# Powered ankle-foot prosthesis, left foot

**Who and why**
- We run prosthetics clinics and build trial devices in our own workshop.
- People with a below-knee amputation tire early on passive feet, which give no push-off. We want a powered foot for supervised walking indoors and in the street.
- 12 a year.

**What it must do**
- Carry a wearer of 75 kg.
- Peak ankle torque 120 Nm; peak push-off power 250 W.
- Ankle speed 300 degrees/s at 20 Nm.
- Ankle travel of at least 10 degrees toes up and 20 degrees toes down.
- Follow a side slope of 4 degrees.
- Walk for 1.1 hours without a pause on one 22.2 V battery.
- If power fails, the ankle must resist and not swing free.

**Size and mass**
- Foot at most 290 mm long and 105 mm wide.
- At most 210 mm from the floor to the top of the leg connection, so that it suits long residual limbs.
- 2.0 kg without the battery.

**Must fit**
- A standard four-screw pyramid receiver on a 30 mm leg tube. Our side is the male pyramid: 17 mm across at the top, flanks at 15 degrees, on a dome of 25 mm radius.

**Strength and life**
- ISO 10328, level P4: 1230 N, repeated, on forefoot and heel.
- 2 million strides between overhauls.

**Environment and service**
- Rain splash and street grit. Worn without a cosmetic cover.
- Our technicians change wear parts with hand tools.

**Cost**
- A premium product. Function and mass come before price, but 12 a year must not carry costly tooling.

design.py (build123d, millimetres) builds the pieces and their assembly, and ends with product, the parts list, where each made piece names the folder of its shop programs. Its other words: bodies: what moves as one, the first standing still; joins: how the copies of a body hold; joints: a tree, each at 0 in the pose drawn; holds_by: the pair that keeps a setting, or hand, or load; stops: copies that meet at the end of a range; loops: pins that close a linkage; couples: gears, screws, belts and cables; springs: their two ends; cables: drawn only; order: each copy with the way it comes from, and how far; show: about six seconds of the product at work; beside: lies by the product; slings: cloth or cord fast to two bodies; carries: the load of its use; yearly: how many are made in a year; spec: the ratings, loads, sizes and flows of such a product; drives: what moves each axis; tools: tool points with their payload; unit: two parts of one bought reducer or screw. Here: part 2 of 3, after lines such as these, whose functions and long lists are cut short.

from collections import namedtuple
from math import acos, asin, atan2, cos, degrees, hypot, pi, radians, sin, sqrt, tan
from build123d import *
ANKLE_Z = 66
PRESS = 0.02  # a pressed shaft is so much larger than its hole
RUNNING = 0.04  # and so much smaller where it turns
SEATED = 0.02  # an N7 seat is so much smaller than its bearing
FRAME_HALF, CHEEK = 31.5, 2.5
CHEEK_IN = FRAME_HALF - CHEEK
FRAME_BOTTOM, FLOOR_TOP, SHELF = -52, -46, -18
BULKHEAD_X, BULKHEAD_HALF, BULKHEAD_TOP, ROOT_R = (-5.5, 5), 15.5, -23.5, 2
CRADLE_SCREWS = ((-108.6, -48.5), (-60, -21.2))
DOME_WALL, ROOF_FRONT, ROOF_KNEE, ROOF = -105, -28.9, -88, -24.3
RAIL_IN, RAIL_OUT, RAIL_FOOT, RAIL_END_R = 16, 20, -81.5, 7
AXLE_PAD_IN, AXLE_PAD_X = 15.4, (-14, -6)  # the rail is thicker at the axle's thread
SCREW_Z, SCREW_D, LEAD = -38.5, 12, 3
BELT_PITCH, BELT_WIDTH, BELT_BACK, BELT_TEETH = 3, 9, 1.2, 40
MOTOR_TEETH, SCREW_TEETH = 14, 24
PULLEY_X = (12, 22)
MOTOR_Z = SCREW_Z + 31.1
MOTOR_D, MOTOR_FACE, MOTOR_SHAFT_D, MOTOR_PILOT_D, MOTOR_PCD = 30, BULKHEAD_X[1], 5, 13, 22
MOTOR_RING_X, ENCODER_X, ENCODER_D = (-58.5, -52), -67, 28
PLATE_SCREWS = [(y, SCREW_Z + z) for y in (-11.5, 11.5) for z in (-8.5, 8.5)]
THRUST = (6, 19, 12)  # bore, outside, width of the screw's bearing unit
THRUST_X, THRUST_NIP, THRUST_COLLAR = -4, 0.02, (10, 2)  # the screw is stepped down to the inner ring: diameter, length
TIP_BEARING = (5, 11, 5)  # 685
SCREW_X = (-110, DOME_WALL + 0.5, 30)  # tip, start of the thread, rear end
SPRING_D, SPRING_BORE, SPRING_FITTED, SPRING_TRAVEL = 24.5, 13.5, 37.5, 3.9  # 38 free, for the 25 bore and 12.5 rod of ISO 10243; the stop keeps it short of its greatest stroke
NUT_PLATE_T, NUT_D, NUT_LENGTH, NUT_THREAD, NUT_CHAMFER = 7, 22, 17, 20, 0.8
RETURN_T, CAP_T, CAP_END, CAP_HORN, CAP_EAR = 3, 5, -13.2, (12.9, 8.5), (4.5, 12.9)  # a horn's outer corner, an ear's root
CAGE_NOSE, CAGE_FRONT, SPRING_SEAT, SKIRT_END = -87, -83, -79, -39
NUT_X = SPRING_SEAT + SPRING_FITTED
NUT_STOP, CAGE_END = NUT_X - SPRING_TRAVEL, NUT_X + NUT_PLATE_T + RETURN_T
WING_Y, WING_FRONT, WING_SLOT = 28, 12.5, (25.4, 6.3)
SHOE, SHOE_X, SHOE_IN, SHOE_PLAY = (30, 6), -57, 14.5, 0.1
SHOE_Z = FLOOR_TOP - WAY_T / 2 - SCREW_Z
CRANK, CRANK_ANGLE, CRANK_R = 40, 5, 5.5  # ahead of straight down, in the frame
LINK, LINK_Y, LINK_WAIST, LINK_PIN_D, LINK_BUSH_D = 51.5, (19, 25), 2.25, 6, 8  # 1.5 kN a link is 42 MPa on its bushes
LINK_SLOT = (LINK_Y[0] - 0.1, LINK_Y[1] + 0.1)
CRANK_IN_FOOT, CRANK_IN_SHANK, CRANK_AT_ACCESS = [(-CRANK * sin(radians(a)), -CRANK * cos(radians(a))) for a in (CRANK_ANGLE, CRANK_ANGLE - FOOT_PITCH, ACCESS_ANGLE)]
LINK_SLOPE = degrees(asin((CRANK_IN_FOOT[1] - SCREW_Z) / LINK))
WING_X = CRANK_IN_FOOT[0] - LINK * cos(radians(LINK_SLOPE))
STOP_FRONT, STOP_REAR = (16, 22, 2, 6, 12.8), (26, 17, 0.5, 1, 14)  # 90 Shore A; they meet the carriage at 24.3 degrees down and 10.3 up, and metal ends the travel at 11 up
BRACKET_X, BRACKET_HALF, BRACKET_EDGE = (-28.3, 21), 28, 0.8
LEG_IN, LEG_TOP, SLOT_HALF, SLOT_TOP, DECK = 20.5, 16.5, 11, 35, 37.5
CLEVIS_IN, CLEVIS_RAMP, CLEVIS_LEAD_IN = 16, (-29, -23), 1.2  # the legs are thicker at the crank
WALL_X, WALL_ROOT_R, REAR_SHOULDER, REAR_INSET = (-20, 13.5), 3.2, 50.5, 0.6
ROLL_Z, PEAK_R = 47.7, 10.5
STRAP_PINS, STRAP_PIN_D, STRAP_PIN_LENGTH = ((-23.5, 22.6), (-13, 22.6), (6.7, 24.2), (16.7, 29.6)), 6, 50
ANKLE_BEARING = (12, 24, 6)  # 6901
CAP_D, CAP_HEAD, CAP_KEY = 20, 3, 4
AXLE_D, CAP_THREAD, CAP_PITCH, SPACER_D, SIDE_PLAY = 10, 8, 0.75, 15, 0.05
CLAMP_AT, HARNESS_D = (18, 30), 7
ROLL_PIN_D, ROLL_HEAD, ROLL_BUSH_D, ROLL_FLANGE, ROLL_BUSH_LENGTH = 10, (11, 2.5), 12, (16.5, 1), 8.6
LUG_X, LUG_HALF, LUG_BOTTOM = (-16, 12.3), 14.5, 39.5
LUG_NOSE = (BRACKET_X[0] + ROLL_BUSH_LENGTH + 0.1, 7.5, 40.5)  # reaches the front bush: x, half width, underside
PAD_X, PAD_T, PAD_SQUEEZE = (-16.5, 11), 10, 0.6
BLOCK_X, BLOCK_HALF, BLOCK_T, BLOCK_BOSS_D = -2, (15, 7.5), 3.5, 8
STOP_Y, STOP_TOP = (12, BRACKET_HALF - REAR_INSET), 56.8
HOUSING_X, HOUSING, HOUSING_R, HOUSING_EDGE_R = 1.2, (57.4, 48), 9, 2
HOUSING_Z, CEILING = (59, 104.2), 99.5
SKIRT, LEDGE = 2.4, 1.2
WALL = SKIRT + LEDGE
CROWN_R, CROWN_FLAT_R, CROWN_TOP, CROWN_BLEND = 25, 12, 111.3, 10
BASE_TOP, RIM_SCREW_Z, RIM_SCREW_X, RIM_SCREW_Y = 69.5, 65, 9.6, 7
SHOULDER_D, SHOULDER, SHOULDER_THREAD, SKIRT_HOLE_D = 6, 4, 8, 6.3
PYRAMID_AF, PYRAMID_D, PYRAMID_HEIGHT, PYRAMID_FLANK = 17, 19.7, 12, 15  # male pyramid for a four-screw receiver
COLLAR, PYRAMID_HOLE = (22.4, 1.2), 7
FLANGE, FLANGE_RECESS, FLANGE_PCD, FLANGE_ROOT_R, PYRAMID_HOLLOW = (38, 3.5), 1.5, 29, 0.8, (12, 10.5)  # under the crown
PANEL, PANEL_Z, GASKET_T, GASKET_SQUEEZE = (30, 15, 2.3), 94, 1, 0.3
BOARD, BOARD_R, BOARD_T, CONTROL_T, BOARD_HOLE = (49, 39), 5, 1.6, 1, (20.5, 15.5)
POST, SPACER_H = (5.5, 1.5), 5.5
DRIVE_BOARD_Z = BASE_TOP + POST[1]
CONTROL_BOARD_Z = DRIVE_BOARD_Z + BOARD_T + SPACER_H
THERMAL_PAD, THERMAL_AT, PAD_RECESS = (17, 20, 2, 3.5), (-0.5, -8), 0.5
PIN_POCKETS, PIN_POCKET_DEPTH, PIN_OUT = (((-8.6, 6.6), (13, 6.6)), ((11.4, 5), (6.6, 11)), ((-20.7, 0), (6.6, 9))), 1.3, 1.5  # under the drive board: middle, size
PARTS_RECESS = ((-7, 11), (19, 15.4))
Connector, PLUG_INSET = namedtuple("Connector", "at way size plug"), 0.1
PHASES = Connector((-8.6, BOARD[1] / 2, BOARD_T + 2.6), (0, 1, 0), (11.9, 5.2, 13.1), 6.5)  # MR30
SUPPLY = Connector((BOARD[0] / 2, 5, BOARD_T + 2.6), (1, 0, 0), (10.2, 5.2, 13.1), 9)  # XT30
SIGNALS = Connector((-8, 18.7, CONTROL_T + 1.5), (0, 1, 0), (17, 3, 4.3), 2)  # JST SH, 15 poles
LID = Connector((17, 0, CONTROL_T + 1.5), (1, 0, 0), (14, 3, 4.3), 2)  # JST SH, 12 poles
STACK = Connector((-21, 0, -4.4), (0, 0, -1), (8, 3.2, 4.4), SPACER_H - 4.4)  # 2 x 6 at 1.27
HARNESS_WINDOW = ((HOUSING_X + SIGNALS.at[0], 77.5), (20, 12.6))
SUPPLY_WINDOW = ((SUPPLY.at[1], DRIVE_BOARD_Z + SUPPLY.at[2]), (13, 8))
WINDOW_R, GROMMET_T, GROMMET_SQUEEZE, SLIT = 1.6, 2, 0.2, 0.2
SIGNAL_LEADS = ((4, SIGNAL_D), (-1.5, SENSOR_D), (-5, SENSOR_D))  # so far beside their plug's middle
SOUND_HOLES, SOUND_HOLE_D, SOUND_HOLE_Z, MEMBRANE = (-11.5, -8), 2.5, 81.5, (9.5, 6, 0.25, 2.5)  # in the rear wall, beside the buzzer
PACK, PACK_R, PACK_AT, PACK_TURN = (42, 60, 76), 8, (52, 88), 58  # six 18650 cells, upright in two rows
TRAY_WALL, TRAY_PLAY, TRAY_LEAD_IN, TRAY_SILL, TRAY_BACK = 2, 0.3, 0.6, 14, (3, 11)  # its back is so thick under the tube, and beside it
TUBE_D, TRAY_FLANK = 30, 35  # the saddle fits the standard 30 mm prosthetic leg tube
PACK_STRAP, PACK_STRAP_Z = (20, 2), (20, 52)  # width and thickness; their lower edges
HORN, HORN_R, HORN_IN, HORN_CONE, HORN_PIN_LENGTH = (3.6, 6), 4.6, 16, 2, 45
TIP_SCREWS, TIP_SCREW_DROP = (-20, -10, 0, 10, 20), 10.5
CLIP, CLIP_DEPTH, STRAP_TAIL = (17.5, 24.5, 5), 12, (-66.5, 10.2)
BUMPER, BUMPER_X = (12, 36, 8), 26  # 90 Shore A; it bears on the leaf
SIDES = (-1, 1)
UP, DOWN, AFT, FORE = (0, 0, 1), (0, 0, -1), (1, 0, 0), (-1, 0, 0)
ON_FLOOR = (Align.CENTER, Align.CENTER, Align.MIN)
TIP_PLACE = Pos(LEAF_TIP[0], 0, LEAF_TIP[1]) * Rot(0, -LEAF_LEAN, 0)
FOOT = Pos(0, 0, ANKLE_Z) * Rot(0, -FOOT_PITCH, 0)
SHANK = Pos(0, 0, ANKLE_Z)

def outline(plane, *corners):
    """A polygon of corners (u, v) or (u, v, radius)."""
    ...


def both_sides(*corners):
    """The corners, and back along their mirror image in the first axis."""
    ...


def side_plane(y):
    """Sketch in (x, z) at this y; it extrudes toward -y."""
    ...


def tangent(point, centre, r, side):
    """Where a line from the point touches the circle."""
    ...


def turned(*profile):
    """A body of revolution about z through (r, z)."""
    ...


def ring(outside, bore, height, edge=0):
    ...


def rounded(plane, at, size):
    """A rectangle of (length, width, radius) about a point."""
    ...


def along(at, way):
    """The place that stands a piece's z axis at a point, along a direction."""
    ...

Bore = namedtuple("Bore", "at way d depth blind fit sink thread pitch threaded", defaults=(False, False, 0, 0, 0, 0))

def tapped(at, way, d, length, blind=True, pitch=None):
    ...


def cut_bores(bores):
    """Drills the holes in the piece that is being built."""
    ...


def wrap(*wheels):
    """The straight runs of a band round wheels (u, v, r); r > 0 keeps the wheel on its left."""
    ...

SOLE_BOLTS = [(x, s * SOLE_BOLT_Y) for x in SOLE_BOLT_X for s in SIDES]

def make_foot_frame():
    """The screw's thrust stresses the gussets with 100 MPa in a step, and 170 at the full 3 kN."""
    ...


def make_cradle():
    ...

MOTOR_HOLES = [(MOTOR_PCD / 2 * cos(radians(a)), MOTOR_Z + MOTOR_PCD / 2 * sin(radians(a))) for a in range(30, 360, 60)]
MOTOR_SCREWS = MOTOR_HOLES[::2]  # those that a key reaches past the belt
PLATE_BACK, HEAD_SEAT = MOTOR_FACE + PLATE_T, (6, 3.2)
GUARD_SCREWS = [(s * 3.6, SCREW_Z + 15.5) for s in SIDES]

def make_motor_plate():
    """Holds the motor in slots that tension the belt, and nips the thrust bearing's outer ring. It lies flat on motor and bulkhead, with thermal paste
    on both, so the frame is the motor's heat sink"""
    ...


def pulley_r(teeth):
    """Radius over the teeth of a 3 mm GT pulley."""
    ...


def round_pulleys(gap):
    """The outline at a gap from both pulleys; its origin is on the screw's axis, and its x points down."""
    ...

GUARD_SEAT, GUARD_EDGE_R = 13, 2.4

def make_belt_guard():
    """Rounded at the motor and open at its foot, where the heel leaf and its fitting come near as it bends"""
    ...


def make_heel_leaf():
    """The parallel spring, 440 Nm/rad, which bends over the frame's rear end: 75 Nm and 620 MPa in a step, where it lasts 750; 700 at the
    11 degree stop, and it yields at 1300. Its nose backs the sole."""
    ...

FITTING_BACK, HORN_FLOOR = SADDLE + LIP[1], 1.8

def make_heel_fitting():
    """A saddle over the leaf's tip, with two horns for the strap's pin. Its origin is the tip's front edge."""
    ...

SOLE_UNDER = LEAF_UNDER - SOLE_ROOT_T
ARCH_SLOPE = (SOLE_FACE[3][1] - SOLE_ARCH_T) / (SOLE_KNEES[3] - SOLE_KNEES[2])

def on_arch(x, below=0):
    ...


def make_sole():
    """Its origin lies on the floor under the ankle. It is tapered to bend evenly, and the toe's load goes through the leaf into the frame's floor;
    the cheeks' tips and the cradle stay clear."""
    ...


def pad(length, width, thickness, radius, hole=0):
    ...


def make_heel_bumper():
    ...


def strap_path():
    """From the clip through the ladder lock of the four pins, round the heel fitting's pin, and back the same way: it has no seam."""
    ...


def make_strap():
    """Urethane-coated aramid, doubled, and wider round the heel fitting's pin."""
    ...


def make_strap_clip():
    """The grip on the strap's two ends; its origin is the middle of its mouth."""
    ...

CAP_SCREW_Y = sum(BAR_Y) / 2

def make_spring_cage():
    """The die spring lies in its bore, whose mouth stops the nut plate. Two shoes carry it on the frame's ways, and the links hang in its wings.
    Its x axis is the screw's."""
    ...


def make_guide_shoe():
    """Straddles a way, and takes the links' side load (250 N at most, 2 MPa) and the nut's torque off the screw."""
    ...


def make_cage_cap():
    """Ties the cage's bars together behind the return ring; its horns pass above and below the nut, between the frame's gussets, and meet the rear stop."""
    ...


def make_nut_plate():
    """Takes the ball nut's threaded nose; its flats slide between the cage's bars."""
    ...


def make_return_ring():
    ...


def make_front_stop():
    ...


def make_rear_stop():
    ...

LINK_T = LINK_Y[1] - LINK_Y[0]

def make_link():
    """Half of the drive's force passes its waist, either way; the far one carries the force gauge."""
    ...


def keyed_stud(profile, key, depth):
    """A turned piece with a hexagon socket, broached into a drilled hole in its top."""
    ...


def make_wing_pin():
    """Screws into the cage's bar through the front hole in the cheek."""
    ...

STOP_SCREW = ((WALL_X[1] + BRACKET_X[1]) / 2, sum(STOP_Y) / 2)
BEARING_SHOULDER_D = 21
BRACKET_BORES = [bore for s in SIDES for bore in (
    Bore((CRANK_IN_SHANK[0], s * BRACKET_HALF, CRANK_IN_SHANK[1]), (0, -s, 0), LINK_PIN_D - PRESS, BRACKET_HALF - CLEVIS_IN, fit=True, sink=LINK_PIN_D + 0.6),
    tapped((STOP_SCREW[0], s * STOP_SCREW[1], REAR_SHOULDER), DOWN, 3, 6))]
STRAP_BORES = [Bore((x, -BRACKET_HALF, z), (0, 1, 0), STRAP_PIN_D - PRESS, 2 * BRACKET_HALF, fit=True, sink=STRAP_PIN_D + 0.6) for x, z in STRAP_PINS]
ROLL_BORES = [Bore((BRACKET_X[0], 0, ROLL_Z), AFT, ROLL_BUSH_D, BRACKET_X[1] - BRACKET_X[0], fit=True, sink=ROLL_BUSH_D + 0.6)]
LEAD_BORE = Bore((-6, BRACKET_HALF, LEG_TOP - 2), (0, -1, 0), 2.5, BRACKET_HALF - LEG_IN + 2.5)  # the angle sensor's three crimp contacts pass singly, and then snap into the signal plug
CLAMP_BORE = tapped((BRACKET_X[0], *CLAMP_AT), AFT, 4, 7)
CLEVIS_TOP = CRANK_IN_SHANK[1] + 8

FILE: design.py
def bracket_side(plane):
    """Side view of the bracket"""
    front_knee, rear_knee, waist = (-18, -14), (BRACKET_X[1], -8), (9, -24.2)
    with BuildSketch(plane) as sketch:
        add(outline(Plane.XY, (BRACKET_X[0], HOUSING_Z[0] + 2), (BRACKET_X[0], 8, 20), (*front_knee, 20), tangent(front_knee, CRANK_IN_SHANK, CRANK_R, 1),
                    tangent(waist, CRANK_IN_SHANK, CRANK_R, -1), (*waist, 20), (*rear_knee, 12), (BRACKET_X[1], HOUSING_Z[0] + 2)))
        with Locations(CRANK_IN_SHANK):
            Circle(CRANK_R)
    return sketch.sketch


def make_shank_bracket():
    front, rear = Plane.YZ.offset(BRACKET_X[0]), Plane.YZ.offset(WALL_X[1])
    top = HOUSING_Z[0] + 3
    with BuildPart() as part:
        extrude(bracket_side(Plane.XZ), BRACKET_HALF, both=True)
        flanks = part.faces().filter_by(Plane.XZ)
        chamfer([e for face in flanks for e in face.edges() if e.center().Z < top - 2], BRACKET_EDGE)
        with BuildPart(mode=Mode.INTERSECT):
            extrude(outline(front, (-BRACKET_HALF, -top), (BRACKET_HALF, -top), (BRACKET_HALF, DECK), (-BRACKET_HALF, DECK)), BRACKET_X[1] - BRACKET_X[0])
            # Peaked front wall, with a round root
            with BuildPart() as peak:
                with BuildSketch(front):
                    Polygon((-BRACKET_HALF, DECK), (BRACKET_HALF, DECK), tangent((BRACKET_HALF, DECK), (0, ROLL_Z), PEAK_R, 1),
                            tangent((-BRACKET_HALF, DECK), (0, ROLL_Z), PEAK_R, -1), align=None)
                    with Locations((0, ROLL_Z)):
                        Circle(PEAK_R)
                extrude(amount=-BRACKET_X[0])
                chamfer([e for e in peak.edges().group_by(Axis.X)[0] if e.center().Z > DECK + 1], BRACKET_EDGE)
                extrude(outline(Plane.XZ, (WALL_X[0], top), (WALL_X[0], DECK, WALL_ROOT_R), (1, DECK), (1, top)), BRACKET_HALF, both=True, mode=Mode.SUBTRACT)
            # Rear wall, with shoulders for the roll stops
            with BuildSketch(rear):
                with Locations((0, DECK)):
                    Rectangle(2 * STOP_Y[1], REAR_SHOULDER - DECK, align=(Align.CENTER, Align.MIN))
                with Locations((0, ROLL_Z)):
                    Circle(PEAK_R - 1)
                fillet([v for v in vertices() if abs(v.Y - REAR_SHOULDER) < 0.01 and abs(v.X) < PEAK_R], 3.2)
            extrude(amount=BRACKET_X[1] - WALL_X[1])
        # Fork over the motor, and the strap's slot
        tip = CRANK_IN_SHANK[1] - CRANK_R
        fork = both_sides((tip - 1, CLEVIS_IN + CLEVIS_LEAD_IN + 1), (tip + CLEVIS_LEAD_IN, CLEVIS_IN), (CLEVIS_RAMP[0], CLEVIS_IN),
                          (CLEVIS_RAMP[1], LEG_IN, 6.5), (LEG_TOP, LEG_IN, 4.5), (LEG_TOP, SLOT_HALF, 1), (SLOT_TOP, SLOT_HALF, 3.2))
        extrude(outline(Plane.YZ, *[(y, z, *r) for z, y, *r in fork]), top, both=True, mode=Mode.SUBTRACT)
        for s in SIDES:
            with Locations((0, s * sum(LINK_SLOT) / 2, CLEVIS_TOP)):
                Box(top, LINK_SLOT[1] - LINK_SLOT[0], top, align=(Align.CENTER, Align.CENTER, Align.MAX), mode=Mode.SUBTRACT)
            # Seat of the 6901 bearing, N7
            cut_bores([Bore((0, s * BRACKET_HALF, 0), (0, -s, 0), ANKLE_BEARING[1] - SEATED, ANKLE_BEARING[2], sink=ANKLE_BEARING[1] + 0.6),
                       Bore((0, s * BRACKET_HALF, 0), (0, -s, 0), BEARING_SHOULDER_D, BRACKET_HALF - LEG_IN)])
        cut_bores(BRACKET_BORES + STRAP_BORES + ROLL_BORES + [CLAMP_BORE, LEAD_BORE])
    return part.part


AXLE_LENGTH, AXLE_TIP, AXLE_R = FRAME_HALF - RAIL_OUT - 1.3, FRAME_HALF - AXLE_PAD_IN, AXLE_D / 2 - 0.005
KEY_DEPTH, CAP_RELIEF = 4, (6.9, 1.1)
CAP_PROFILE = [(0, CAP_HEAD), (CAP_D / 2 - 0.8, CAP_HEAD), (CAP_D / 2, CAP_HEAD - 0.8), (CAP_D / 2, 0), (AXLE_R, 0),
               (AXLE_R, 0.5 - AXLE_LENGTH), (AXLE_R - 0.5, -AXLE_LENGTH), (CAP_RELIEF[0] / 2, -AXLE_LENGTH),
               (CAP_RELIEF[0] / 2, -AXLE_LENGTH - CAP_RELIEF[1]), (CAP_THREAD / 2, -AXLE_LENGTH - CAP_RELIEF[1]),
               (CAP_THREAD / 2, 0.4 - AXLE_TIP), (CAP_THREAD / 2 - 0.4, -AXLE_TIP), (0, -AXLE_TIP)]


def make_axle_cap():
    """Stub axle and cap in one."""
    return keyed_stud(CAP_PROFILE, CAP_KEY, KEY_DEPTH)


OUTER_SPACER, INNER_SPACER = CHEEK_IN - BRACKET_HALF - SIDE_PLAY, BRACKET_HALF - ANKLE_BEARING[2] - RAIL_OUT - SIDE_PLAY


def spacer_profile(flange):
    """A collar whose spigot is pressed into the bearing's inner ring, which holds it while the bracket goes in"""
    bore, seat, rim, spigot = (AXLE_D + RUNNING) / 2, (ANKLE_BEARING[0] + SEATED / 2) / 2, SPACER_D / 2, ANKLE_BEARING[2] / 2 - 0.2
    return [(bore, flange), (rim - 0.3, flange), (rim, flange - 0.3), (rim, 0), (seat, 0), (seat, 0.3 - spigot), (seat - 0.3, -spigot), (bore, -spigot)]


def make_outer_spacer():
    return turned(*spacer_profile(OUTER_SPACER))


def make_inner_spacer():
    return turned(*spacer_profile(INNER_SPACER))


ROLL_BUSH_PROFILE = [(ROLL_PIN_D / 2 + 0.05, -ROLL_FLANGE[1]), (ROLL_FLANGE[0] / 2, -ROLL_FLANGE[1]), (ROLL_FLANGE[0] / 2, 0), ((ROLL_BUSH_D + 2 * PRESS) / 2, 0),
                     ((ROLL_BUSH_D + 2 * PRESS) / 2, ROLL_BUSH_LENGTH - 0.3), (ROLL_BUSH_D / 2 - 0.3, ROLL_BUSH_LENGTH), (ROLL_PIN_D / 2 + 0.05, ROLL_BUSH_LENGTH)]
ROLL_PIN_X = BRACKET_X[0] - ROLL_FLANGE[1] - 0.1
CLIP_GROOVE = (8, 1.1, WALL_X[1] + ROLL_BUSH_LENGTH + 0.1 - ROLL_PIN_X)  # DIN 6799: diameter, width, place
ROLL_PIN_LENGTH = CLIP_GROOVE[2] + 3.2


def make_roll_bush():
    return turned(*ROLL_BUSH_PROFILE)


def make_roll_pin():
    """The ankle's 120 Nm bends it with 160 MPa at the lug's nose."""
    r, (d, width, at) = (ROLL_PIN_D + PRESS) / 2, CLIP_GROOVE
    return turned((0, -ROLL_HEAD[1]), (ROLL_HEAD[0] / 2, -ROLL_HEAD[1], 0.8), (ROLL_HEAD[0] / 2, 0), (r, 0), (r, at), (d / 2, at), (d / 2, at + width), (r, at + width),
                  (r, ROLL_PIN_LENGTH - 0.6), (r - 0.6, ROLL_PIN_LENGTH), (0, ROLL_PIN_LENGTH))


STOP_H = STOP_TOP - REAR_SHOULDER
STOP_BORE = Bore((0, 0, STOP_H), DOWN, 3.4, STOP_H, sink=7)


def make_roll_stop():
    with BuildPart() as part:
        add(pad(BRACKET_X[1] - WALL_X[1] + 1, STOP_Y[1] - STOP_Y[0], STOP_H, 0.8))
        cut_bores([STOP_BORE])
    return part.part


def make_roll_pad():
    """90 Shore A, squeezed between deck and housing."""
    low = DECK - PAD_SQUEEZE
    with BuildPart() as part:
        extrude(outline(Plane.XY, *[(x - BLOCK_X, z - ROLL_Z, 1.5) for x, z in ((PAD_X[0], low), (PAD_X[1], low), (PAD_X[1], HOUSING_Z[0]), (PAD_X[0], HOUSING_Z[0]))]), PAD_T)
        Hole(BLOCK_BOSS_D / 2 + 0.1)
    return part.part


BLOCK_BORE = Bore((0, 0, BLOCK_T), DOWN, 4.5, BLOCK_T + PAD_T, sink=9.1)


def make_side_block():
    """Keeps a pad in place."""
    with BuildPart() as part:
        Box(2 * BLOCK_HALF[0], 2 * BLOCK_HALF[1], BLOCK_T, align=ON_FLOOR)
        chamfer(part.edges().group_by(Axis.Z)[-1], 0.5)
        with Locations((0, 0, -PAD_T)):
            Cylinder(BLOCK_BOSS_D / 2, PAD_T, align=ON_FLOOR)
        cut_bores([BLOCK_BORE])
    return part.part


# ---------------------------------------------------------------- top housing

RIM_SCREWS = ([((HOUSING_X + a * RIM_SCREW_X, s * HOUSING[1] / 2, RIM_SCREW_Z), (0, -s, 0)) for s in SIDES for a in SIDES]
              + [((HOUSING_X + s * HOUSING[0] / 2, a * RIM_SCREW_Y, RIM_SCREW_Z), (-s, 0, 0)) for s in SIDES for a in SIDES])
BOARD_HOLES = [(a * BOARD_HOLE[0], b * BOARD_HOLE[1]) for a in SIDES for b in SIDES]
BASE_PLAY, BASE_LEAD_IN = 0.05, 0.2
# The shoulders are fitted in the base and have 0.3 of play in the skirt, so that it stands on its ledge. They stop short of the base's thread:
# at 6 Nm each head clamps the skirt with 6.5 kN and grips 1.3 kN, twice what 120 Nm asks of it
BASE_SIDE_BORES = ([bore for at, way in RIM_SCREWS for mouth in [tuple(Vector(at) + Vector(way) * (SKIRT + BASE_PLAY))]
                    for bore in (Bore(mouth, way, SHOULDER_D, 2.4, blind=True, fit=True, sink=SHOULDER_D + 0.4), tapped(mouth, way, 5, 10.8))]
                   + [tapped((BLOCK_X, s * LUG_HALF, ROLL_Z), (0, -s, 0), 4, LUG_HALF - 2, False) for s in SIDES]
                   + [Bore((LUG_NOSE[0], 0, ROLL_Z), AFT, ROLL_PIN_D, LUG_X[1] - LUG_NOSE[0], fit=True, sink=ROLL_PIN_D + 0.6)])
BASE_TOP_BORES = [tapped((HOUSING_X + x, y, DRIVE_BOARD_Z), DOWN, 2.5, 6.7) for x, y in BOARD_HOLES]


def housing_plan(z, inset=0):
    with BuildSketch(Plane.XY.offset(z)) as sketch:
        with Locations((HOUSING_X, 0)):
            RectangleRounded(HOUSING[0] - 2 * inset, HOUSING[1] - 2 * inset, HOUSING_R - inset)
    return sketch.sketch


def make_housing_base():
    """Floor of the housing, heat sink of the drive board, and lug of the roll joint"""
    top = Plane((HOUSING_X, 0, BASE_TOP))
    with BuildPart() as part:
        extrude(housing_plan(HOUSING_Z[0], SKIRT + BASE_PLAY), BASE_TOP - HOUSING_Z[0])
        chamfer(part.edges().group_by(Axis.Z)[-1], BASE_LEAD_IN)
        extrude(outline(Plane.XY.offset(LUG_BOTTOM), *both_sides(*[(x, LUG_HALF, 2) for x in LUG_X])), HOUSING_Z[0] - LUG_BOTTOM, dir=UP)
        nose_x, nose_half, nose_bottom = LUG_NOSE
        extrude(outline(Plane.XY.offset(nose_bottom), *both_sides((nose_x, nose_half, 0.5), (LUG_X[0], nose_half, 3.05), (LUG_X[0], LUG_HALF - 2), (0, LUG_HALF - 2))),
                HOUSING_Z[0] - nose_bottom, dir=UP)
        with Locations(*[(HOUSING_X + x, y, BASE_TOP) for x, y in BOARD_HOLES]):
            Cylinder(POST[0] / 2, POST[1], align=ON_FLOOR)
        # Recesses for the thermal pad and the parts under the board, and pockets that keep 1.3 clear of the connectors' pins
        extrude(rounded(top, THERMAL_AT, (THERMAL_PAD[0] + 0.4, THERMAL_PAD[1] + 0.4, THERMAL_PAD[3])), -PAD_RECESS, mode=Mode.SUBTRACT)
        extrude(rounded(top, PARTS_RECESS[0], (*PARTS_RECESS[1], 3.2)), -PAD_RECESS, mode=Mode.SUBTRACT)
        for at, size in PIN_POCKETS:
            extrude(rounded(top, at, (*size, 3.2)), -PIN_POCKET_DEPTH, mode=Mode.SUBTRACT)
        cut_bores(BASE_SIDE_BORES + BASE_TOP_BORES)
    return part.part


REAR_FACE = HOUSING_X + HOUSING[0] / 2
PANEL_PORTS, PORT_LENGTH = ((-8.2, 8, 0.75), (1.8, 5, 0.5)), 9  # switch and data socket: y, thread, pitch
FLANGE_TOP, PYRAMID_PRESS = CEILING + FLANGE_RECESS, 0.03
FLANGE_SCREWS = [(FLANGE_PCD / 2 * cos(radians(a)), FLANGE_PCD / 2 * sin(radians(a))) for a in range(45, 360, 90)]
HOUSING_SIDE_BORES = ([Bore(at, way, SKIRT_HOLE_D, SKIRT + 0.1) for at, way in RIM_SCREWS]
                      + [Bore((REAR_FACE, y, SOUND_HOLE_Z), FORE, SOUND_HOLE_D, WALL + 0.5) for y in SOUND_HOLES]
                      + [tapped((REAR_FACE, y, PANEL_Z), FORE, d, WALL + 0.5, False, pitch) for y, d, pitch in PANEL_PORTS])
CEILING_BORES = [tapped((HOUSING_X + x, y, FLANGE_TOP), UP, 3, 5.3) for x, y in FLANGE_SCREWS]
CROWN_CENTRE = CROWN_TOP - sqrt(CROWN_R ** 2 - CROWN_FLAT_R ** 2)
CROWN_FOOT = sqrt((CROWN_R + CROWN_BLEND) ** 2 - (HOUSING_Z[1] + CROWN_BLEND - CROWN_CENTRE) ** 2)


def crown_profile():
    """Half the section of the housing's top, with the spherical seat on which a receiver rides."""
    share = CROWN_R / (CROWN_R + CROWN_BLEND)
    meet, foot = (CROWN_FOOT * share, CROWN_CENTRE + (HOUSING_Z[1] + CROWN_BLEND - CROWN_CENTRE) * share), (CROWN_FOOT, HOUSING_Z[1])
    with BuildSketch(Plane.XZ) as sketch:
        with BuildLine():
            Polyline(foot, (HOUSING[0], HOUSING_Z[1]), (HOUSING[0], HOUSING_Z[0]), (0, HOUSING_Z[0]), (0, CROWN_TOP), (CROWN_FLAT_R, CROWN_TOP))
            RadiusArc((CROWN_FLAT_R, CROWN_TOP), meet, CROWN_R)
            RadiusArc(meet, foot, -CROWN_BLEND)
        make_face()
    return sketch.sketch


def make_top_housing():
    with BuildPart() as part:
        with BuildPart(mode=Mode.PRIVATE) as crown:
            revolve(crown_profile(), Axis.Z)
        add(Pos(HOUSING_X, 0, 0) * crown.part)
        extrude(housing_plan(HOUSING_Z[0]), CROWN_TOP, mode=Mode.INTERSECT)
        walls = [f for f in part.faces() if abs(f.normal_at().Z) < 0.01]
        fillet([e for f in walls for e in f.edges() if e.bounding_box().min.Z > CEILING], HOUSING_EDGE_R)
        # Room for the electronics, with a ledge that stands on the base
        extrude(housing_plan(HOUSING_Z[0], SKIRT), BASE_TOP - HOUSING_Z[0], mode=Mode.SUBTRACT)
        extrude(housing_plan(BASE_TOP, WALL), CEILING - BASE_TOP, mode=Mode.SUBTRACT)
        # Seat of the pyramid, and the windows
        cut_bores([Bore((HOUSING_X, 0, CEILING), UP, FLANGE[0] + 0.4, FLANGE_RECESS),
                   Bore((HOUSING_X, 0, FLANGE_TOP), UP, COLLAR[0] - PYRAMID_PRESS, CROWN_TOP - FLANGE_TOP, sink=COLLAR[0] + 2 * FLANGE_ROOT_R + 0.2)])
        extrude(rounded(side_plane(HOUSING[1] / 2), HARNESS_WINDOW[0], (*HARNESS_WINDOW[1], WINDOW_R)), WALL + 0.5, mode=Mode.SUBTRACT)
        extrude(rounded(Plane.YZ.offset(REAR_FACE), SUPPLY_WINDOW[0], (*SUPPLY_WINDOW[1], WINDOW_R)), -WALL - 0.5, mode=Mode.SUBTRACT)
        cut_bores(HOUSING_SIDE_BORES + CEILING_BORES)
    return part.part


def grommet(window, connector, leads=()):
    """Rubber that is squeezed between a window and the plug in it. leads: (u, v, diameter); each goes in by a slit from the top edge."""
    (u, z), (width, height) = window
    middle = (HOUSING_X + connector.at[0] if connector is PHASES else connector.at[1]) - u, DRIVE_BOARD_Z + connector.at[2] - z
    with BuildPart() as part:
        with BuildSketch():
            RectangleRounded(width + GROMMET_SQUEEZE, height + GROMMET_SQUEEZE, WINDOW_R + GROMMET_SQUEEZE / 2)
            with Locations(middle):
                add(keyed(connector, PLUG_INSET + GROMMET_SQUEEZE), mode=Mode.SUBTRACT)
            for *at, d in leads:
                with Locations(tuple(at)):
                    Circle(d / 2, mode=Mode.SUBTRACT)
                    Rectangle(SLIT, height, align=(Align.CENTER, Align.MIN), mode=Mode.SUBTRACT)
        extrude(amount=GROMMET_T)
    return part.part


def make_grommet():
    """Shuts the harness's window round the phase plug and the signal leads"""
    return grommet(HARNESS_WINDOW, PHASES, [(-beside, CONTROL_BOARD_Z + SIGNALS.at[2] - HARNESS_WINDOW[0][1], d) for beside, d in SIGNAL_LEADS])


def make_supply_grommet():
    """Stays in the rear wall, and seals round the pack's plug"""
    return grommet(SUPPLY_WINDOW, SUPPLY)


PYRAMID_ROOT_R, FLANGE_Z = 2.7, (FLANGE_TOP - FLANGE[1] - CROWN_TOP, FLANGE_TOP - CROWN_TOP)
PYRAMID_BORES = [Bore((x, y, FLANGE_Z[0]), UP, 3.2, FLANGE[1], sink=6.9) for x, y in FLANGE_SCREWS]
PYRAMID_CENTRE = Bore((0, 0, PYRAMID_HEIGHT), DOWN, PYRAMID_HOLE, 5, blind=True, sink=PYRAMID_HOLE + 1.4)
PYRAMID_CORE = Bore((0, 0, FLANGE_Z[0]), UP, *PYRAMID_HOLLOW, blind=True)
PYRAMID_PROFILE = [(0, PYRAMID_HEIGHT), (PYRAMID_D / 2 - 1.6, PYRAMID_HEIGHT), (PYRAMID_D / 2, PYRAMID_HEIGHT - 0.8), (PYRAMID_D / 2, COLLAR[1]), (COLLAR[0] / 2 - 0.4, COLLAR[1]),
                   (COLLAR[0] / 2, COLLAR[1] - 0.4), (COLLAR[0] / 2, FLANGE_Z[1], FLANGE_ROOT_R), (FLANGE[0] / 2, FLANGE_Z[1]), (FLANGE[0] / 2, FLANGE_Z[0]), (0, FLANGE_Z[0])]


def flank_cut(plane):
    """What one flank takes off the turned head."""
    flank = lambda z: PYRAMID_AF / 2 - (PYRAMID_HEIGHT - z) * tan(radians(PYRAMID_FLANK))
    return outline(plane, (flank(PYRAMID_HEIGHT + 1), PYRAMID_HEIGHT + 1), (flank(COLLAR[1]), COLLAR[1], PYRAMID_ROOT_R), (COLLAR[0], COLLAR[1]), (COLLAR[0], PYRAMID_HEIGHT + 1))


def make_pyramid():
    """Male pyramid for a four-screw receiver, at 42 HRC. It is pressed through the crown from inside, so the receiver's set screws clamp the crown
    between receiver and flange."""
    with BuildPart() as part:
        add(turned(*PYRAMID_PROFILE))
        for turn in range(4):
            extrude(flank_cut(Plane.XZ.rotated((0, 0, 90 * turn))), COLLAR[0], both=True, mode=Mode.SUBTRACT)
        cut_bores(PYRAMID_BORES + [PYRAMID_CENTRE, PYRAMID_CORE])
    return part.part


def panel_face():
    """Its x points down the rear wall."""
    with BuildSketch() as sketch:
        RectangleRounded(PANEL[1], PANEL[0], 2)
        for y, d, _ in PANEL_PORTS:
            with Locations((0, y)):
                Circle(d / 2 + 0.2, mode=Mode.SUBTRACT)
    return sketch.sketch


def make_rear_panel():
    """Switch and data socket clamp it to the rear wall."""
    with BuildPart() as part:
        extrude(panel_face(), PANEL[2])
    return part.part


def make_panel_gasket():
    """Self-adhesive closed-cell foam under the panel"""
    with BuildPart() as part:
        extrude(panel_face(), GASKET_T)
    return part.part


PIN_ROWS, PIN_HOLE = {PHASES: (-3.5, 0, 3.5), SUPPLY: (-2.5, 2.5)}, 1.9
PHASE_PINS = [(PHASES.at[0] + x, PHASES.at[1] - PHASES.size[2]) for x in PIN_ROWS[PHASES]]
SUPPLY_PINS = [(SUPPLY.at[0] - SUPPLY.size[2], SUPPLY.at[1] + y) for y in PIN_ROWS[SUPPLY]]


def bare_board(thickness):
    with BuildPart() as part:
        add(pad(*BOARD, thickness, BOARD_R))
        with Locations(*BOARD_HOLES):
            Hole(2.7 / 2)
    return part.part


def make_control_board():
    return bare_board(CONTROL_T)


def make_drive_board():
    with BuildPart() as part:
        add(bare_board(BOARD_T))
        with Locations(*PHASE_PINS, *SUPPLY_PINS):
            Hole(PIN_HOLE / 2)
    return part.part


BOARD_SPACER = (5, 2.7, SPACER_H)


def make_board_spacer():
    return ring(*BOARD_SPACER)


TRAY_SEAT = -PACK[0] / 2 - TRAY_PLAY


def strapped(gap=0):
    """The outline of pack and saddle together, or one at a gap from it."""
    r, half, tip, flank = PACK_R + gap, PACK[1] / 2 + gap, TRAY_SEAT - TRAY_BACK[1] - gap, radians(TRAY_FLANK)
    knee = PACK_R - PACK[0] / 2 - r * tan(flank / 2)
    return outline(Plane.XY, *both_sides((tip, half - (knee - tip) * tan(flank), TRAY_WALL + gap), (knee, half, r), (PACK[0] / 2 + gap, half, r)))

def make_battery_tray():
    """The pack is taped into its cup, and its back is a saddle for the leg tube. Two straps go round pack and tube, and draw both against it"""
    room = lambda z, gap: rounded(Plane.XY.offset(z), (0, 0), (PACK[0] + 2 * gap, PACK[1] + 2 * gap, PACK_R + gap))
    with BuildPart() as part:
        extrude(strapped(), TRAY_WALL + PACK[2], dir=UP)
        split(bisect_by=Plane.YZ.offset(TRAY_SEAT), keep=Keep.BOTTOM)
        extrude(room(0, TRAY_PLAY + TRAY_WALL), TRAY_SILL)
        extrude(room(TRAY_WALL, TRAY_PLAY), TRAY_SILL, mode=Mode.SUBTRACT)
        chamfer(part.faces().filter_by(Plane.XY).sort_by(Axis.Z)[-2].edges().filter_by(lambda e: e.center().X > TRAY_SEAT), TRAY_LEAD_IN)
        with Locations((TRAY_SEAT - TRAY_BACK[0] - TUBE_D / 2, 0)):
            Hole(TUBE_D / 2)
    return part.part


def make_thermal_pad():
    return pad(*THERMAL_PAD)


# ---------------------------------------------------------------- bought parts

def socket_screw(d, length, head, key, key_depth):
    """head: the head's outline (r, z), from the shank up."""
    top = head[-1][1]
    with BuildPart() as part:
        add(turned((0, -length), (0.38 * d, -length), (d / 2, 0.12 * d - length), *head, (0, top)))
        with BuildSketch(Plane.XY.offset(top)):
            RegularPolygon(key / 2, 6, major_radius=False)
        extrude(amount=-key_depth, mode=Mode.SUBTRACT)
    return part.part


def cap_screw(d, length):
    head, key = {2.5: (4.5, 2), 3: (5.5, 2.5), 4: (7, 3)}[d]
    return socket_screw(d, length, [(d / 2, 0), (head / 2, 0), (head / 2, 0.9 * d), (0.45 * head, d)], key, 0.55 * d)


def button_screw(d, length):
    r, high, key = 0.95 * d, 0.55 * d, {3: 2, 5: 3}[d]
    return socket_screw(d, length, [(d / 2, 0), (r, 0), (r, 0.15 * high), (0.9 * r, 0.45 * high), (0.7 * r, 0.8 * high), (0.45 * r, high)], key, 0.6 * high)


def sunk_screw(d, length):
    r, key = 1.12 * d, {3: 2, 4: 2.5}[d]
    return socket_screw(d, length, [(d / 2, d / 2 - r), (r, 0)], key, 0.44 * d)


def set_screw(d, length):
    return socket_screw(d, length, [(d / 2, 0)], d / 2, 0.52 * d)


def make_shoulder_screw():
    r = SHOULDER_D / 2 - 0.005
    return socket_screw(5, SHOULDER + SHOULDER_THREAD, [(2.5, -SHOULDER), (r, -SHOULDER), (r, 0), (5, 0), (5, 3.7), (4.2, 4.5)], 3, 2.5)


def dowel(d, length):
    c = d / 10
    return turned((0, 0), (d / 2 - c, 0), (d / 2, c), (d / 2, length - c), (d / 2 - c, length), (0, length))


def bearing_rings(bore, outside, width):
    split = bore + 0.32 * (outside - bore)
    return ring(split, bore, width), ring(outside, split + 0.1, width, 0.3)


def make_lock_nut():
    with BuildPart() as part:
        with BuildSketch():
            RegularPolygon(5, 6, major_radius=False)
            Circle(3, mode=Mode.SUBTRACT)
        extrude(amount=7)
        add(turned((0, 0), (5, 0), (5.8, 0.62), (5.8, 4.58), (5, 5.2), (4.7, 5.2), (4.7, 6.3), (4, 7), (0, 7)), mode=Mode.INTERSECT)
    return part.part


def make_roll_clip():
    with BuildPart() as part:
        with BuildSketch():
            Circle(8)
            Circle(CLIP_GROOVE[0] / 2, mode=Mode.SUBTRACT)
            Polygon((0, 0), (9, -4.5), (9, 4.5), align=None, mode=Mode.SUBTRACT)
        extrude(amount=1)
    return part.part


MOTOR_LENGTH = MOTOR_FACE - MOTOR_RING_X[1]
MOTOR_TAPS = [tapped((MOTOR_Z - z, y, 0), DOWN, 3, 4.5) for y, z in MOTOR_HOLES]
MOTOR_HUB = (12, 5)  # toward the motor, inside the plate
MOTOR_SHAFT, FLAT, FLAT_LENGTH = 18, 0.5, 16
MOTOR_NOTCH = Rot(0, 0, -5) * Pos(0, -MOTOR_D / 2, 0)  # where the can is staked to its flange


def make_motor_stator():
    """Its origin is the middle of the mounting face, with the shaft along z."""
    with BuildPart() as part:
        add(turned((MOTOR_SHAFT_D / 2 + 0.03, 1.5), (MOTOR_PILOT_D / 2, 1.5), (MOTOR_PILOT_D / 2, 0), (MOTOR_D / 2, 0), (MOTOR_D / 2, -MOTOR_LENGTH),
                   (MOTOR_SHAFT_D / 2 + 0.03, -MOTOR_LENGTH)))
        cut_bores(MOTOR_TAPS)
        with Locations(Pos(0, 0, 0.9 - MOTOR_LENGTH) * MOTOR_NOTCH * Rot(90, 0, 0)):
            Cylinder(0.8, 1)
    return part.part


def make_motor_rotor():
    with BuildPart() as part:
        with Locations((0, 0, 1 - MOTOR_LENGTH)):
            Cylinder(MOTOR_SHAFT_D / 2, MOTOR_LENGTH - 1 + MOTOR_SHAFT, align=ON_FLOOR)
        with Locations((-MOTOR_SHAFT_D + FLAT, 0, MOTOR_SHAFT)):
            Box(MOTOR_SHAFT_D, MOTOR_SHAFT_D, 2 * FLAT_LENGTH, mode=Mode.SUBTRACT)
    return part.part


def make_motor_flange():
    r, length = MOTOR_D / 2, MOTOR_RING_X[1] - MOTOR_RING_X[0]
    groove = lambda z: [(r, z + 0.3), (r - 0.3, z), (r, z - 0.3)]
    with BuildPart() as part:
        add(turned((0, 0), (r, 0), *groove(-1.5), *groove(-3), (r, 0.4 - length), (r - 0.4, -length), (0, -length)))
        with Locations(MOTOR_NOTCH):
            Box(3, 2.4, 4, mode=Mode.SUBTRACT)
    return part.part


def make_encoder():
    length = MOTOR_RING_X[0] - ENCODER_X
    return turned((0, 0), (ENCODER_D / 2, 0), (ENCODER_D / 2, -length, 1.5), (0, -length))


PULLEY_FACE = PULLEY_X[1] - PULLEY_X[0]
MOTOR_SET_Z, SCREW_SET_Z = -2.6, PULLEY_FACE / 2


def toothed(teeth):
    with BuildSketch() as sketch:
        Circle(pulley_r(teeth))
        with PolarLocations(pulley_r(teeth) - 0.25, teeth):
            Circle(0.95, mode=Mode.SUBTRACT)
    return sketch.sketch


def make_motor_pulley():
    with BuildPart() as part:
        extrude(toothed(MOTOR_TEETH), PULLEY_FACE)
        with Locations((0, 0, -0.6), (0, 0, PULLEY_FACE)):
            Cylinder(pulley_r(MOTOR_TEETH) + 2, 0.6, align=ON_FLOOR)
        with Locations((0, 0, -MOTOR_HUB[1])):
            Cylinder(MOTOR_HUB[0] / 2, MOTOR_HUB[1], align=ON_FLOOR)
        Hole(MOTOR_SHAFT_D / 2)
        cut_bores([Bore((0, 0, MOTOR_SET_Z), FORE, 3, MOTOR_HUB[0])])
    return part.part


def make_screw_pulley():
    with BuildPart() as part:
        extrude(toothed(SCREW_TEETH), PULLEY_FACE)
        Cylinder(5, PULLEY_X[0] - THRUST_X - THRUST[2], align=(Align.CENTER, Align.CENTER, Align.MAX))
        Hole(THRUST[0] / 2)
        cut_bores([Bore((0, 0, SCREW_SET_Z), AFT, 3, pulley_r(SCREW_TEETH))])
    return part.part


def make_belt():
    """Drawn without its teeth, with its origin on the screw's axis."""
    with BuildPart() as part:
        extrude(round_pulleys(BELT_BACK), BELT_WIDTH)
        extrude(round_pulleys(0), BELT_WIDTH, mode=Mode.SUBTRACT)
    return part.part


LOCK_THREAD_X = PULLEY_X[1] - 1.5


def make_ball_screw():
    """Along z, with the foot's x. Its ball track is drawn as rings."""
    r, tip, journal = SCREW_D / 2, TIP_BEARING[0] / 2, THRUST[0] / 2
    collar, collar_x = THRUST_COLLAR[0] / 2, THRUST_X - THRUST_COLLAR[1]
    turns = int((collar_x - SCREW_X[1]) / LEAD)
    track = [p for k in range(turns) for z in [SCREW_X[1] + 1 + k * LEAD] for p in ((r, z), (r - 0.8, z + 0.6), (r - 0.8, z + 1.3), (r, z + 1.9))]
    with BuildPart() as part:
        add(turned((0, SCREW_X[0]), (tip - 0.4, SCREW_X[0]), (tip, SCREW_X[0] + 0.4), (tip, SCREW_X[1]), (r, SCREW_X[1]), *track, (r, collar_x), (collar, collar_x),
                   (collar, THRUST_X), (journal, THRUST_X), (journal, SCREW_X[2] - 0.4), (journal - 0.4, SCREW_X[2]), (0, SCREW_X[2])))
        with Locations((2 * journal - FLAT, 0, sum(PULLEY_X) / 2)):
            Box(2 * journal, 2 * journal, 6, mode=Mode.SUBTRACT)
    return part.part


def make_ball_nut():
    bore, r, end = SCREW_D / 2 + 0.03, NUT_D / 2, NUT_PLATE_T + NUT_LENGTH
    return turned((bore, 0), (NUT_THREAD / 2, 0), (NUT_THREAD / 2, NUT_PLATE_T), (r, NUT_PLATE_T), (r, end - NUT_CHAMFER), (r - NUT_CHAMFER, end), (bore, end))


def make_die_spring():
    return ring(SPRING_D, SPRING_BORE, SPRING_FITTED)


CLAMP_T, CLAMP_BOSS, CLAMP_WIDTH, CLAMP_LOOP, CLAMP_LEAN = 2.2, (8, 4), 7, (12.5, 7.5), 0.5


def make_cable_clamp():
    """A nylon loop clamp; its origin is under its screw."""
    with BuildPart() as part:
        with BuildSketch(Plane.YZ):
            Polygon((0, 0), (CLAMP_LOOP[0] - 6, 0), (CLAMP_LOOP[0], CLAMP_LOOP[1] - 4), (CLAMP_LOOP[0] - 3, CLAMP_LOOP[1]), (CLAMP_LOOP[0] - 7, CLAMP_T), (0, CLAMP_T), align=None)
        extrude(amount=CLAMP_WIDTH / 2, both=True)
        Cylinder(CLAMP_BOSS[0] / 2, CLAMP_BOSS[1], align=ON_FLOOR)
        with Locations(along((0, *CLAMP_LOOP), (1, 0, -CLAMP_LEAN))):
            Cylinder(HARNESS_D / 2 + 1.5, CLAMP_WIDTH - 1)
            Cylinder(HARNESS_D / 2 + 0.4, 2 * CLAMP_WIDTH, mode=Mode.SUBTRACT)
        Hole(4.3 / 2)
    return part.part


def block(length, width, height):
    with BuildPart() as part:
        Box(length, width, height, align=ON_FLOOR)
    return part.part


def keyed(connector, inset=0):
    """A connector's section, with two corners cut off as its key."""
    u, v = [size / 2 - inset for size in connector.size[:2]]
    return outline(Plane.XY, (-u, -v), (u, -v), (u, v / 2), (u - v / 2, v), (v / 2 - u, v), (-u, v / 2))


def board_socket(connector):
    with BuildPart() as part:
        extrude(keyed(connector), connector.size[2], dir=DOWN)
        extrude(keyed(connector, 0.5), 0.6 * connector.size[2], dir=DOWN, mode=Mode.SUBTRACT)
        for x in PIN_ROWS.get(connector, ()):
            with Locations(along((x, 0, -connector.size[2]), (0, -1, 0))):
                Cylinder(PIN_HOLE / 2 - 0.15, connector.at[2] + PIN_OUT, align=ON_FLOOR)
    return part.part


def plug(connector):
    with BuildPart() as part:
        extrude(keyed(connector, 0.5 - PRESS), 0.55 * connector.size[2], dir=DOWN)
        extrude(keyed(connector, PLUG_INSET), connector.plug, dir=UP)
    return part.part


def make_pack_strap():
    """Drawn shut over the empty saddle."""
    with BuildPart() as part:
        extrude(strapped(PACK_STRAP[1]), PACK_STRAP[0], dir=UP)
        extrude(strapped(), PACK_STRAP[0], dir=UP, mode=Mode.SUBTRACT)
    return part.part


def make_switch():
    r = PANEL_PORTS[0][1] / 2
    return turned((0, 2.5), (r - 1.2, 2.5), (r - 1.2, 1), (r + 1, 1), (r + 1, 0), (r, 0), (r, -PORT_LENGTH), (0, -PORT_LENGTH))


def make_socket():
    r = PANEL_PORTS[1][1] / 2
    return turned((0, -5), (r - 0.7, -5), (r - 0.7, 1.5), (r + 1, 1.5), (r + 1, 0), (r, 0), (r, -PORT_LENGTH), (0, -PORT_LENGTH))


# ---------------------------------------------------------------- assembly

def on_screw(x):
    """On the ball screw's axis, with z to the rear."""
    return FOOT * Pos(x, 0, SCREW_Z) * Rot(0, 90, 0)


def on_motor(x):
    return FOOT * Pos(x, 0, MOTOR_Z) * Rot(0, 90, 0)


def across(x, y, z):
    """With z pointing away from the middle plane."""
    return Pos(x, y, z) * Rot(-90 if y > 0 else 90, 0, 0)


def mouth(connector):
    """On its board, with z out of the socket."""
    wide = (0, 1, 0) if connector in (SUPPLY, LID, STACK) else FORE
    return Location(Plane(connector.at, x_dir=wide, z_dir=connector.way))


def foot(x, y, z):
    return [round(v, 3) for v in (FOOT * Pos(x, y, z)).position]


def shank(x, y, z):
    return [x, y, z + ANKLE_Z]


MAGNET, HALL, GAUGE = (6, 4, 2), (9, 4, 3), (9, 5, 0.6)
RAIL_SLOPE = degrees(atan2(-SHELF, -RAIL_FOOT) + asin(RAIL_END_R / hypot(RAIL_FOOT, SHELF)))
GAUGE_ON_LINK, HALL_X = (30, LINK_WAIST, LINK_T / 2), -3
PYRAMID_GAUGE = (REAR_FACE - WALL - GAUGE[1] / 2 - 0.5, 0, CEILING)  # on plain metal behind the flange, which bends with the leg's load
LINK_PLACES = [FOOT * Pos(WING_X, y, SCREW_Z) * Rot(0, -LINK_SLOPE, 0) * Rot(90, 0, 0) for y in (-LINK_Y[0], LINK_Y[1])]
GAUGE_PLACE = LINK_PLACES[1] * Pos(*GAUGE_ON_LINK) * Rot(-90, 0, 0)
PANEL_FOOT = REAR_FACE + GASKET_T - GASKET_SQUEEZE
PACK_PLACE = Pos(*PACK_AT) * Rot(0, 0, PACK_TURN)
TAIL_SLOPE = wrap(*strap_path())[0][2]

if __name__ == "__main__":
    ankle_inner, ankle_outer = bearing_rings(*ANKLE_BEARING)
    thrust_inner, thrust_outer = bearing_rings(*THRUST)
    tip_inner, tip_outer = bearing_rings(*TIP_BEARING)
    link, axle_cap, roll_bush, guide_shoe = make_link(), make_axle_cap(), make_roll_bush(), make_guide_shoe()
    link_bush, crank_pin = ring(LINK_BUSH_D + PRESS, LINK_PIN_D + RUNNING, LINK_T, 0.3), dowel(LINK_PIN_D, BRACKET_HALF - CLEVIS_IN)
    outer_spacer, inner_spacer, board_spacer = make_outer_spacer(), make_inner_spacer(), make_board_spacer()
    roll_pad, side_block, roll_stop, shoulder_screw = make_roll_pad(), make_side_block(), make_roll_stop(), make_shoulder_screw()
    strap_pin, wing_pin, gauge, pack_strap = dowel(STRAP_PIN_D, STRAP_PIN_LENGTH), make_wing_pin(), block(*GAUGE), make_pack_strap()
    cradle_screw, sole_bolt, tip_screw = button_screw(3, 8), button_screw(5, 14), button_screw(3, 10)
    cap_m3, motor_screw, board_screw = cap_screw(3, 10), cap_screw(3, 6), cap_screw(2.5, 14)
    sunk_m3, block_screw, pyramid_screw, pulley_screw = sunk_screw(3, 10), sunk_screw(4, 20), sunk_screw(3, 8), set_screw(3, 4)
    head_x, centre = PLATE_BACK - HEAD_SEAT[1], SHANK * Pos(HOUSING_X, 0, 0)
    drive, control = centre * Pos(0, 0, DRIVE_BOARD_Z), centre * Pos(0, 0, CONTROL_BOARD_Z)
    panel = SHANK * Pos(PANEL_FOOT, 0, PANEL_Z) * Rot(0, 90, 0)
    clamp = SHANK * Pos(BRACKET_X[0], *CLAMP_AT) * Rot(0, -90, 0)
    assembly = Compound(children=[
        FOOT * make_foot_frame(),  # Foot frame-1
        FOOT * make_cradle(),  # Cradle-1
        *[FOOT * across(x, s * FRAME_HALF, z) * cradle_screw for x, z in CRADLE_SCREWS for s in SIDES],  # Cradle screw
        FOOT * make_heel_leaf(),  # Heel leaf-1
        make_sole(),  # Sole-1
        along((BUMPER_X, 0, on_arch(BUMPER_X)[1]), (ARCH_SLOPE, 0, 1)) * make_heel_bumper(),  # Heel bumper-1
        *[FOOT * along((x, y, SOLE_UNDER), DOWN) * sole_bolt for x, y in SOLE_BOLTS],  # Sole bolt
        FOOT * TIP_PLACE * make_heel_fitting(),  # Heel fitting-1
        *[FOOT * TIP_PLACE * along((FITTING_BACK, y, -TIP_SCREW_DROP), AFT) * tip_screw for y in TIP_SCREWS],  # Fitting screw
        *[SHANK * along((x, -STRAP_PIN_LENGTH / 2, z), (0, 1, 0)) * strap_pin for x, z in STRAP_PINS],  # Strap pin
        FOOT * TIP_PLACE * along((HORN[0], -HORN_PIN_LENGTH / 2, HORN[1]), (0, 1, 0)) * dowel(STRAP_PIN_D, HORN_PIN_LENGTH),  # Horn pin-1
        SHANK * make_strap(),  # Strap-1
        SHANK * Pos(STRAP_TAIL[0], 0, STRAP_TAIL[1]) * Rot(0, -degrees(TAIL_SLOPE), 0) * Pos(CLIP_DEPTH, 0, 0) * make_strap_clip(),  # Strap clip-1
        FOOT * make_motor_plate(),  # Motor plate-1
        *[FOOT * along((head_x, y, z), AFT) * cap_m3 for y, z in PLATE_SCREWS],  # Plate screw
        on_motor(MOTOR_FACE) * make_motor_stator(),  # Motor stator-1
        on_motor(MOTOR_FACE) * make_motor_rotor(),  # Motor rotor-1
        on_motor(MOTOR_RING_X[1]) * make_motor_flange(),  # Motor flange-1
        on_motor(MOTOR_RING_X[0]) * make_encoder(),  # Encoder-1
        *[FOOT * along((head_x, y, z), AFT) * motor_screw for y, z in MOTOR_SCREWS],  # Motor screw
        on_motor(PULLEY_X[0]) * make_motor_pulley(),  # Motor pulley-1
        on_screw(PULLEY_X[0]) * make_screw_pulley(),  # Screw pulley-1
        on_motor(PULLEY_X[0]) * along((FLAT - MOTOR_SHAFT_D / 2 - 4, 0, MOTOR_SET_Z), FORE) * pulley_screw,  # Set screw-1
        on_screw(PULLEY_X[0]) * along((THRUST[0] / 2 - FLAT + 4, 0, SCREW_SET_Z), AFT) * pulley_screw,  # Set screw-2
        on_screw((sum(PULLEY_X) - BELT_WIDTH) / 2) * make_belt(),  # Belt-1
        on_screw(PLATE_BACK) * make_belt_guard(),  # Belt guard-1
        *[FOOT * along((PLATE_BACK + GUARD_SEAT, y, z), AFT) * cap_screw(2.5, 16) for y, z in GUARD_SCREWS],  # Guard screw
        on_screw(0) * make_ball_screw(),  # Ball screw-1
        on_screw(PULLEY_X[1]) * make_lock_nut(),  # Lock nut-1
        on_screw(THRUST_X) * thrust_inner,  # Thrust inner ring-1
        on_screw(THRUST_X) * thrust_outer,  # Thrust outer ring-1
        on_screw(DOME_WALL - TIP_BEARING[2]) * tip_inner,  # Tip inner ring-1
        on_screw(DOME_WALL - TIP_BEARING[2]) * tip_outer,  # Tip outer ring-1
        on_screw(DOME_WALL) * make_front_stop(),  # Front stop-1
        on_screw(BULKHEAD_X[0] - STOP_REAR[2]) * make_rear_stop(),  # Rear stop-1
        FOOT * Pos(0, 0, SCREW_Z) * make_spring_cage(),  # Spring cage-1
        *[FOOT * across(SHOE_X, s * SHOE_IN, SCREW_Z + SHOE_Z) * guide_shoe for s in SIDES],  # Guide shoe
        on_screw(SPRING_SEAT) * make_die_spring(),  # Die spring-1
        on_screw(NUT_X) * make_nut_plate(),  # Nut plate-1
        on_screw(NUT_X) * make_ball_nut(),  # Ball nut-1
        on_screw(CAGE_END - RETURN_T) * make_return_ring(),  # Return ring-1
        on_screw(CAGE_END) * make_cage_cap(),  # Cage cap-1
        *[on_screw(CAGE_END + CAP_T) * Pos(0, s * CAP_SCREW_Y, 0) * cap_m3 for s in SIDES],  # Cap screw
        *[place * link for place in LINK_PLACES],  # Link
        *[place * Pos(x, 0, 0) * link_bush for place in LINK_PLACES for x in (0, LINK)],  # Link bush
        *[FOOT * across(WING_X, s * WING_Y, SCREW_Z) * wing_pin for s in SIDES],  # Wing pin
        *[SHANK * across(CRANK_IN_SHANK[0], s * CLEVIS_IN, CRANK_IN_SHANK[1]) * crank_pin for s in SIDES],  # Crank pin
        SHANK * make_shank_bracket(),  # Shank bracket-1
        *[SHANK * across(0, s * (BRACKET_HALF - ANKLE_BEARING[2]), 0) * ankle_outer for s in SIDES],  # Ankle outer ring
        *[SHANK * across(0, s * (BRACKET_HALF - ANKLE_BEARING[2]), 0) * ankle_inner for s in SIDES],  # Ankle inner ring
        *[SHANK * across(0, s * (BRACKET_HALF - ANKLE_BEARING[2]), 0) * Rot(180, 0, 0) * inner_spacer for s in SIDES],  # Inner spacer
        *[SHANK * across(0, s * BRACKET_HALF, 0) * outer_spacer for s in SIDES],  # Outer spacer
        *[SHANK * across(0, s * FRAME_HALF, 0) * Rot(0, 0, 30) * axle_cap for s in SIDES],  # Axle cap
        FOOT * Rot(0, -RAIL_SLOPE, 0) * Pos(-MAGNET[0] / 2, (RAIL_IN + RAIL_OUT) / 2, RAIL_END_R) * block(*MAGNET),  # Angle magnet-1
        SHANK * Pos(HALL_X, RAIL_IN - 1.5, LEG_TOP - HALL[2]) * block(*HALL),  # Angle sensor-1
        GAUGE_PLACE * gauge,  # Gauge bridge-1
        SHANK * Pos(*PYRAMID_GAUGE) * Rot(180, 0, 90) * gauge,  # Gauge bridge-2
        SHANK * along(LEAD_BORE.at, LEAD_BORE.way) * ring(LEAD_BORE.d + 0.1, 1.4, LEAD_BORE.depth),  # Lead sleeve-1
        clamp * make_cable_clamp(),  # Cable clamp-1
        clamp * Pos(0, 0, CLAMP_BOSS[1]) * cap_screw(4, 10),  # Clamp screw-1
        *[SHANK * along((x, 0, ROLL_Z), AFT) * roll_bush for x in (BRACKET_X[0], WALL_X[1])],  # Roll bush
        SHANK * along((ROLL_PIN_X, 0, ROLL_Z), AFT) * make_roll_pin(),  # Roll pin-1
        SHANK * Pos(ROLL_PIN_X + CLIP_GROOVE[2], 0, ROLL_Z) * Rot(0, 90, 0) * make_roll_clip(),  # Roll clip-1
        *[SHANK * Pos(STOP_SCREW[0], s * STOP_SCREW[1], REAR_SHOULDER) * roll_stop for s in SIDES],  # Roll stop
        *[SHANK * Pos(STOP_SCREW[0], s * STOP_SCREW[1], STOP_TOP - 0.14) * sunk_m3 for s in SIDES],  # Stop screw
        *[SHANK * Pos(BLOCK_X, y, ROLL_Z) * Rot(90, 0, 0) * roll_pad for y in (-LUG_HALF, LUG_HALF + PAD_T)],  # Roll pad
        *[SHANK * across(BLOCK_X, s * (LUG_HALF + PAD_T), ROLL_Z) * side_block for s in SIDES],  # Side block
        *[SHANK * across(BLOCK_X, s * (LUG_HALF + PAD_T + BLOCK_T - 0.07), ROLL_Z) * block_screw for s in SIDES],  # Block screw
        SHANK * make_housing_base(),  # Housing base-1
        SHANK * make_top_housing(),  # Top housing-1
        *[SHANK * along(at, -Vector(way)) * shoulder_screw for at, way in RIM_SCREWS],  # Housing screw
        centre * Pos(0, 0, CROWN_TOP) * make_pyramid(),  # Pyramid-1
        *[centre * along((x, y, FLANGE_TOP - FLANGE[1] + 0.09), DOWN) * pyramid_screw for x, y in FLANGE_SCREWS],  # Pyramid screw
        centre * Pos(*THERMAL_AT, BASE_TOP - PAD_RECESS) * make_thermal_pad(),  # Thermal pad-1
        drive * make_drive_board(),  # Drive board-1
        drive * mouth(PHASES) * board_socket(PHASES),  # Phase socket-1
        drive * mouth(PHASES) * plug(PHASES),  # Phase plug-1
        drive * mouth(SUPPLY) * board_socket(SUPPLY),  # Supply socket-1
        drive * mouth(SUPPLY) * plug(SUPPLY),  # Supply plug-1
        control * make_control_board(),  # Control board-1
        control * mouth(STACK) * board_socket(STACK),  # Stack socket-1
        control * mouth(STACK) * plug(STACK),  # Stack header-1
        control * mouth(SIGNALS) * board_socket(SIGNALS),  # Signal socket-1
        control * mouth(SIGNALS) * plug(SIGNALS),  # Signal plug-1
        control * mouth(LID) * board_socket(LID),  # Lid socket-1
        control * mouth(LID) * plug(LID),  # Lid plug-1
        *[centre * Pos(x, y, DRIVE_BOARD_Z + BOARD_T) * board_spacer for x, y in BOARD_HOLES],  # Board spacer
        *[centre * Pos(x, y, CONTROL_BOARD_Z + CONTROL_T) * board_screw for x, y in BOARD_HOLES],  # Board screw
        PACK_PLACE * make_battery_tray(),  # Battery tray-1
        PACK_PLACE * Pos(0, 0, TRAY_WALL) * pad(*PACK, PACK_R),  # Battery-1
        *[PACK_PLACE * Pos(0, 0, z) * pack_strap for z in PACK_STRAP_Z],  # Pack strap
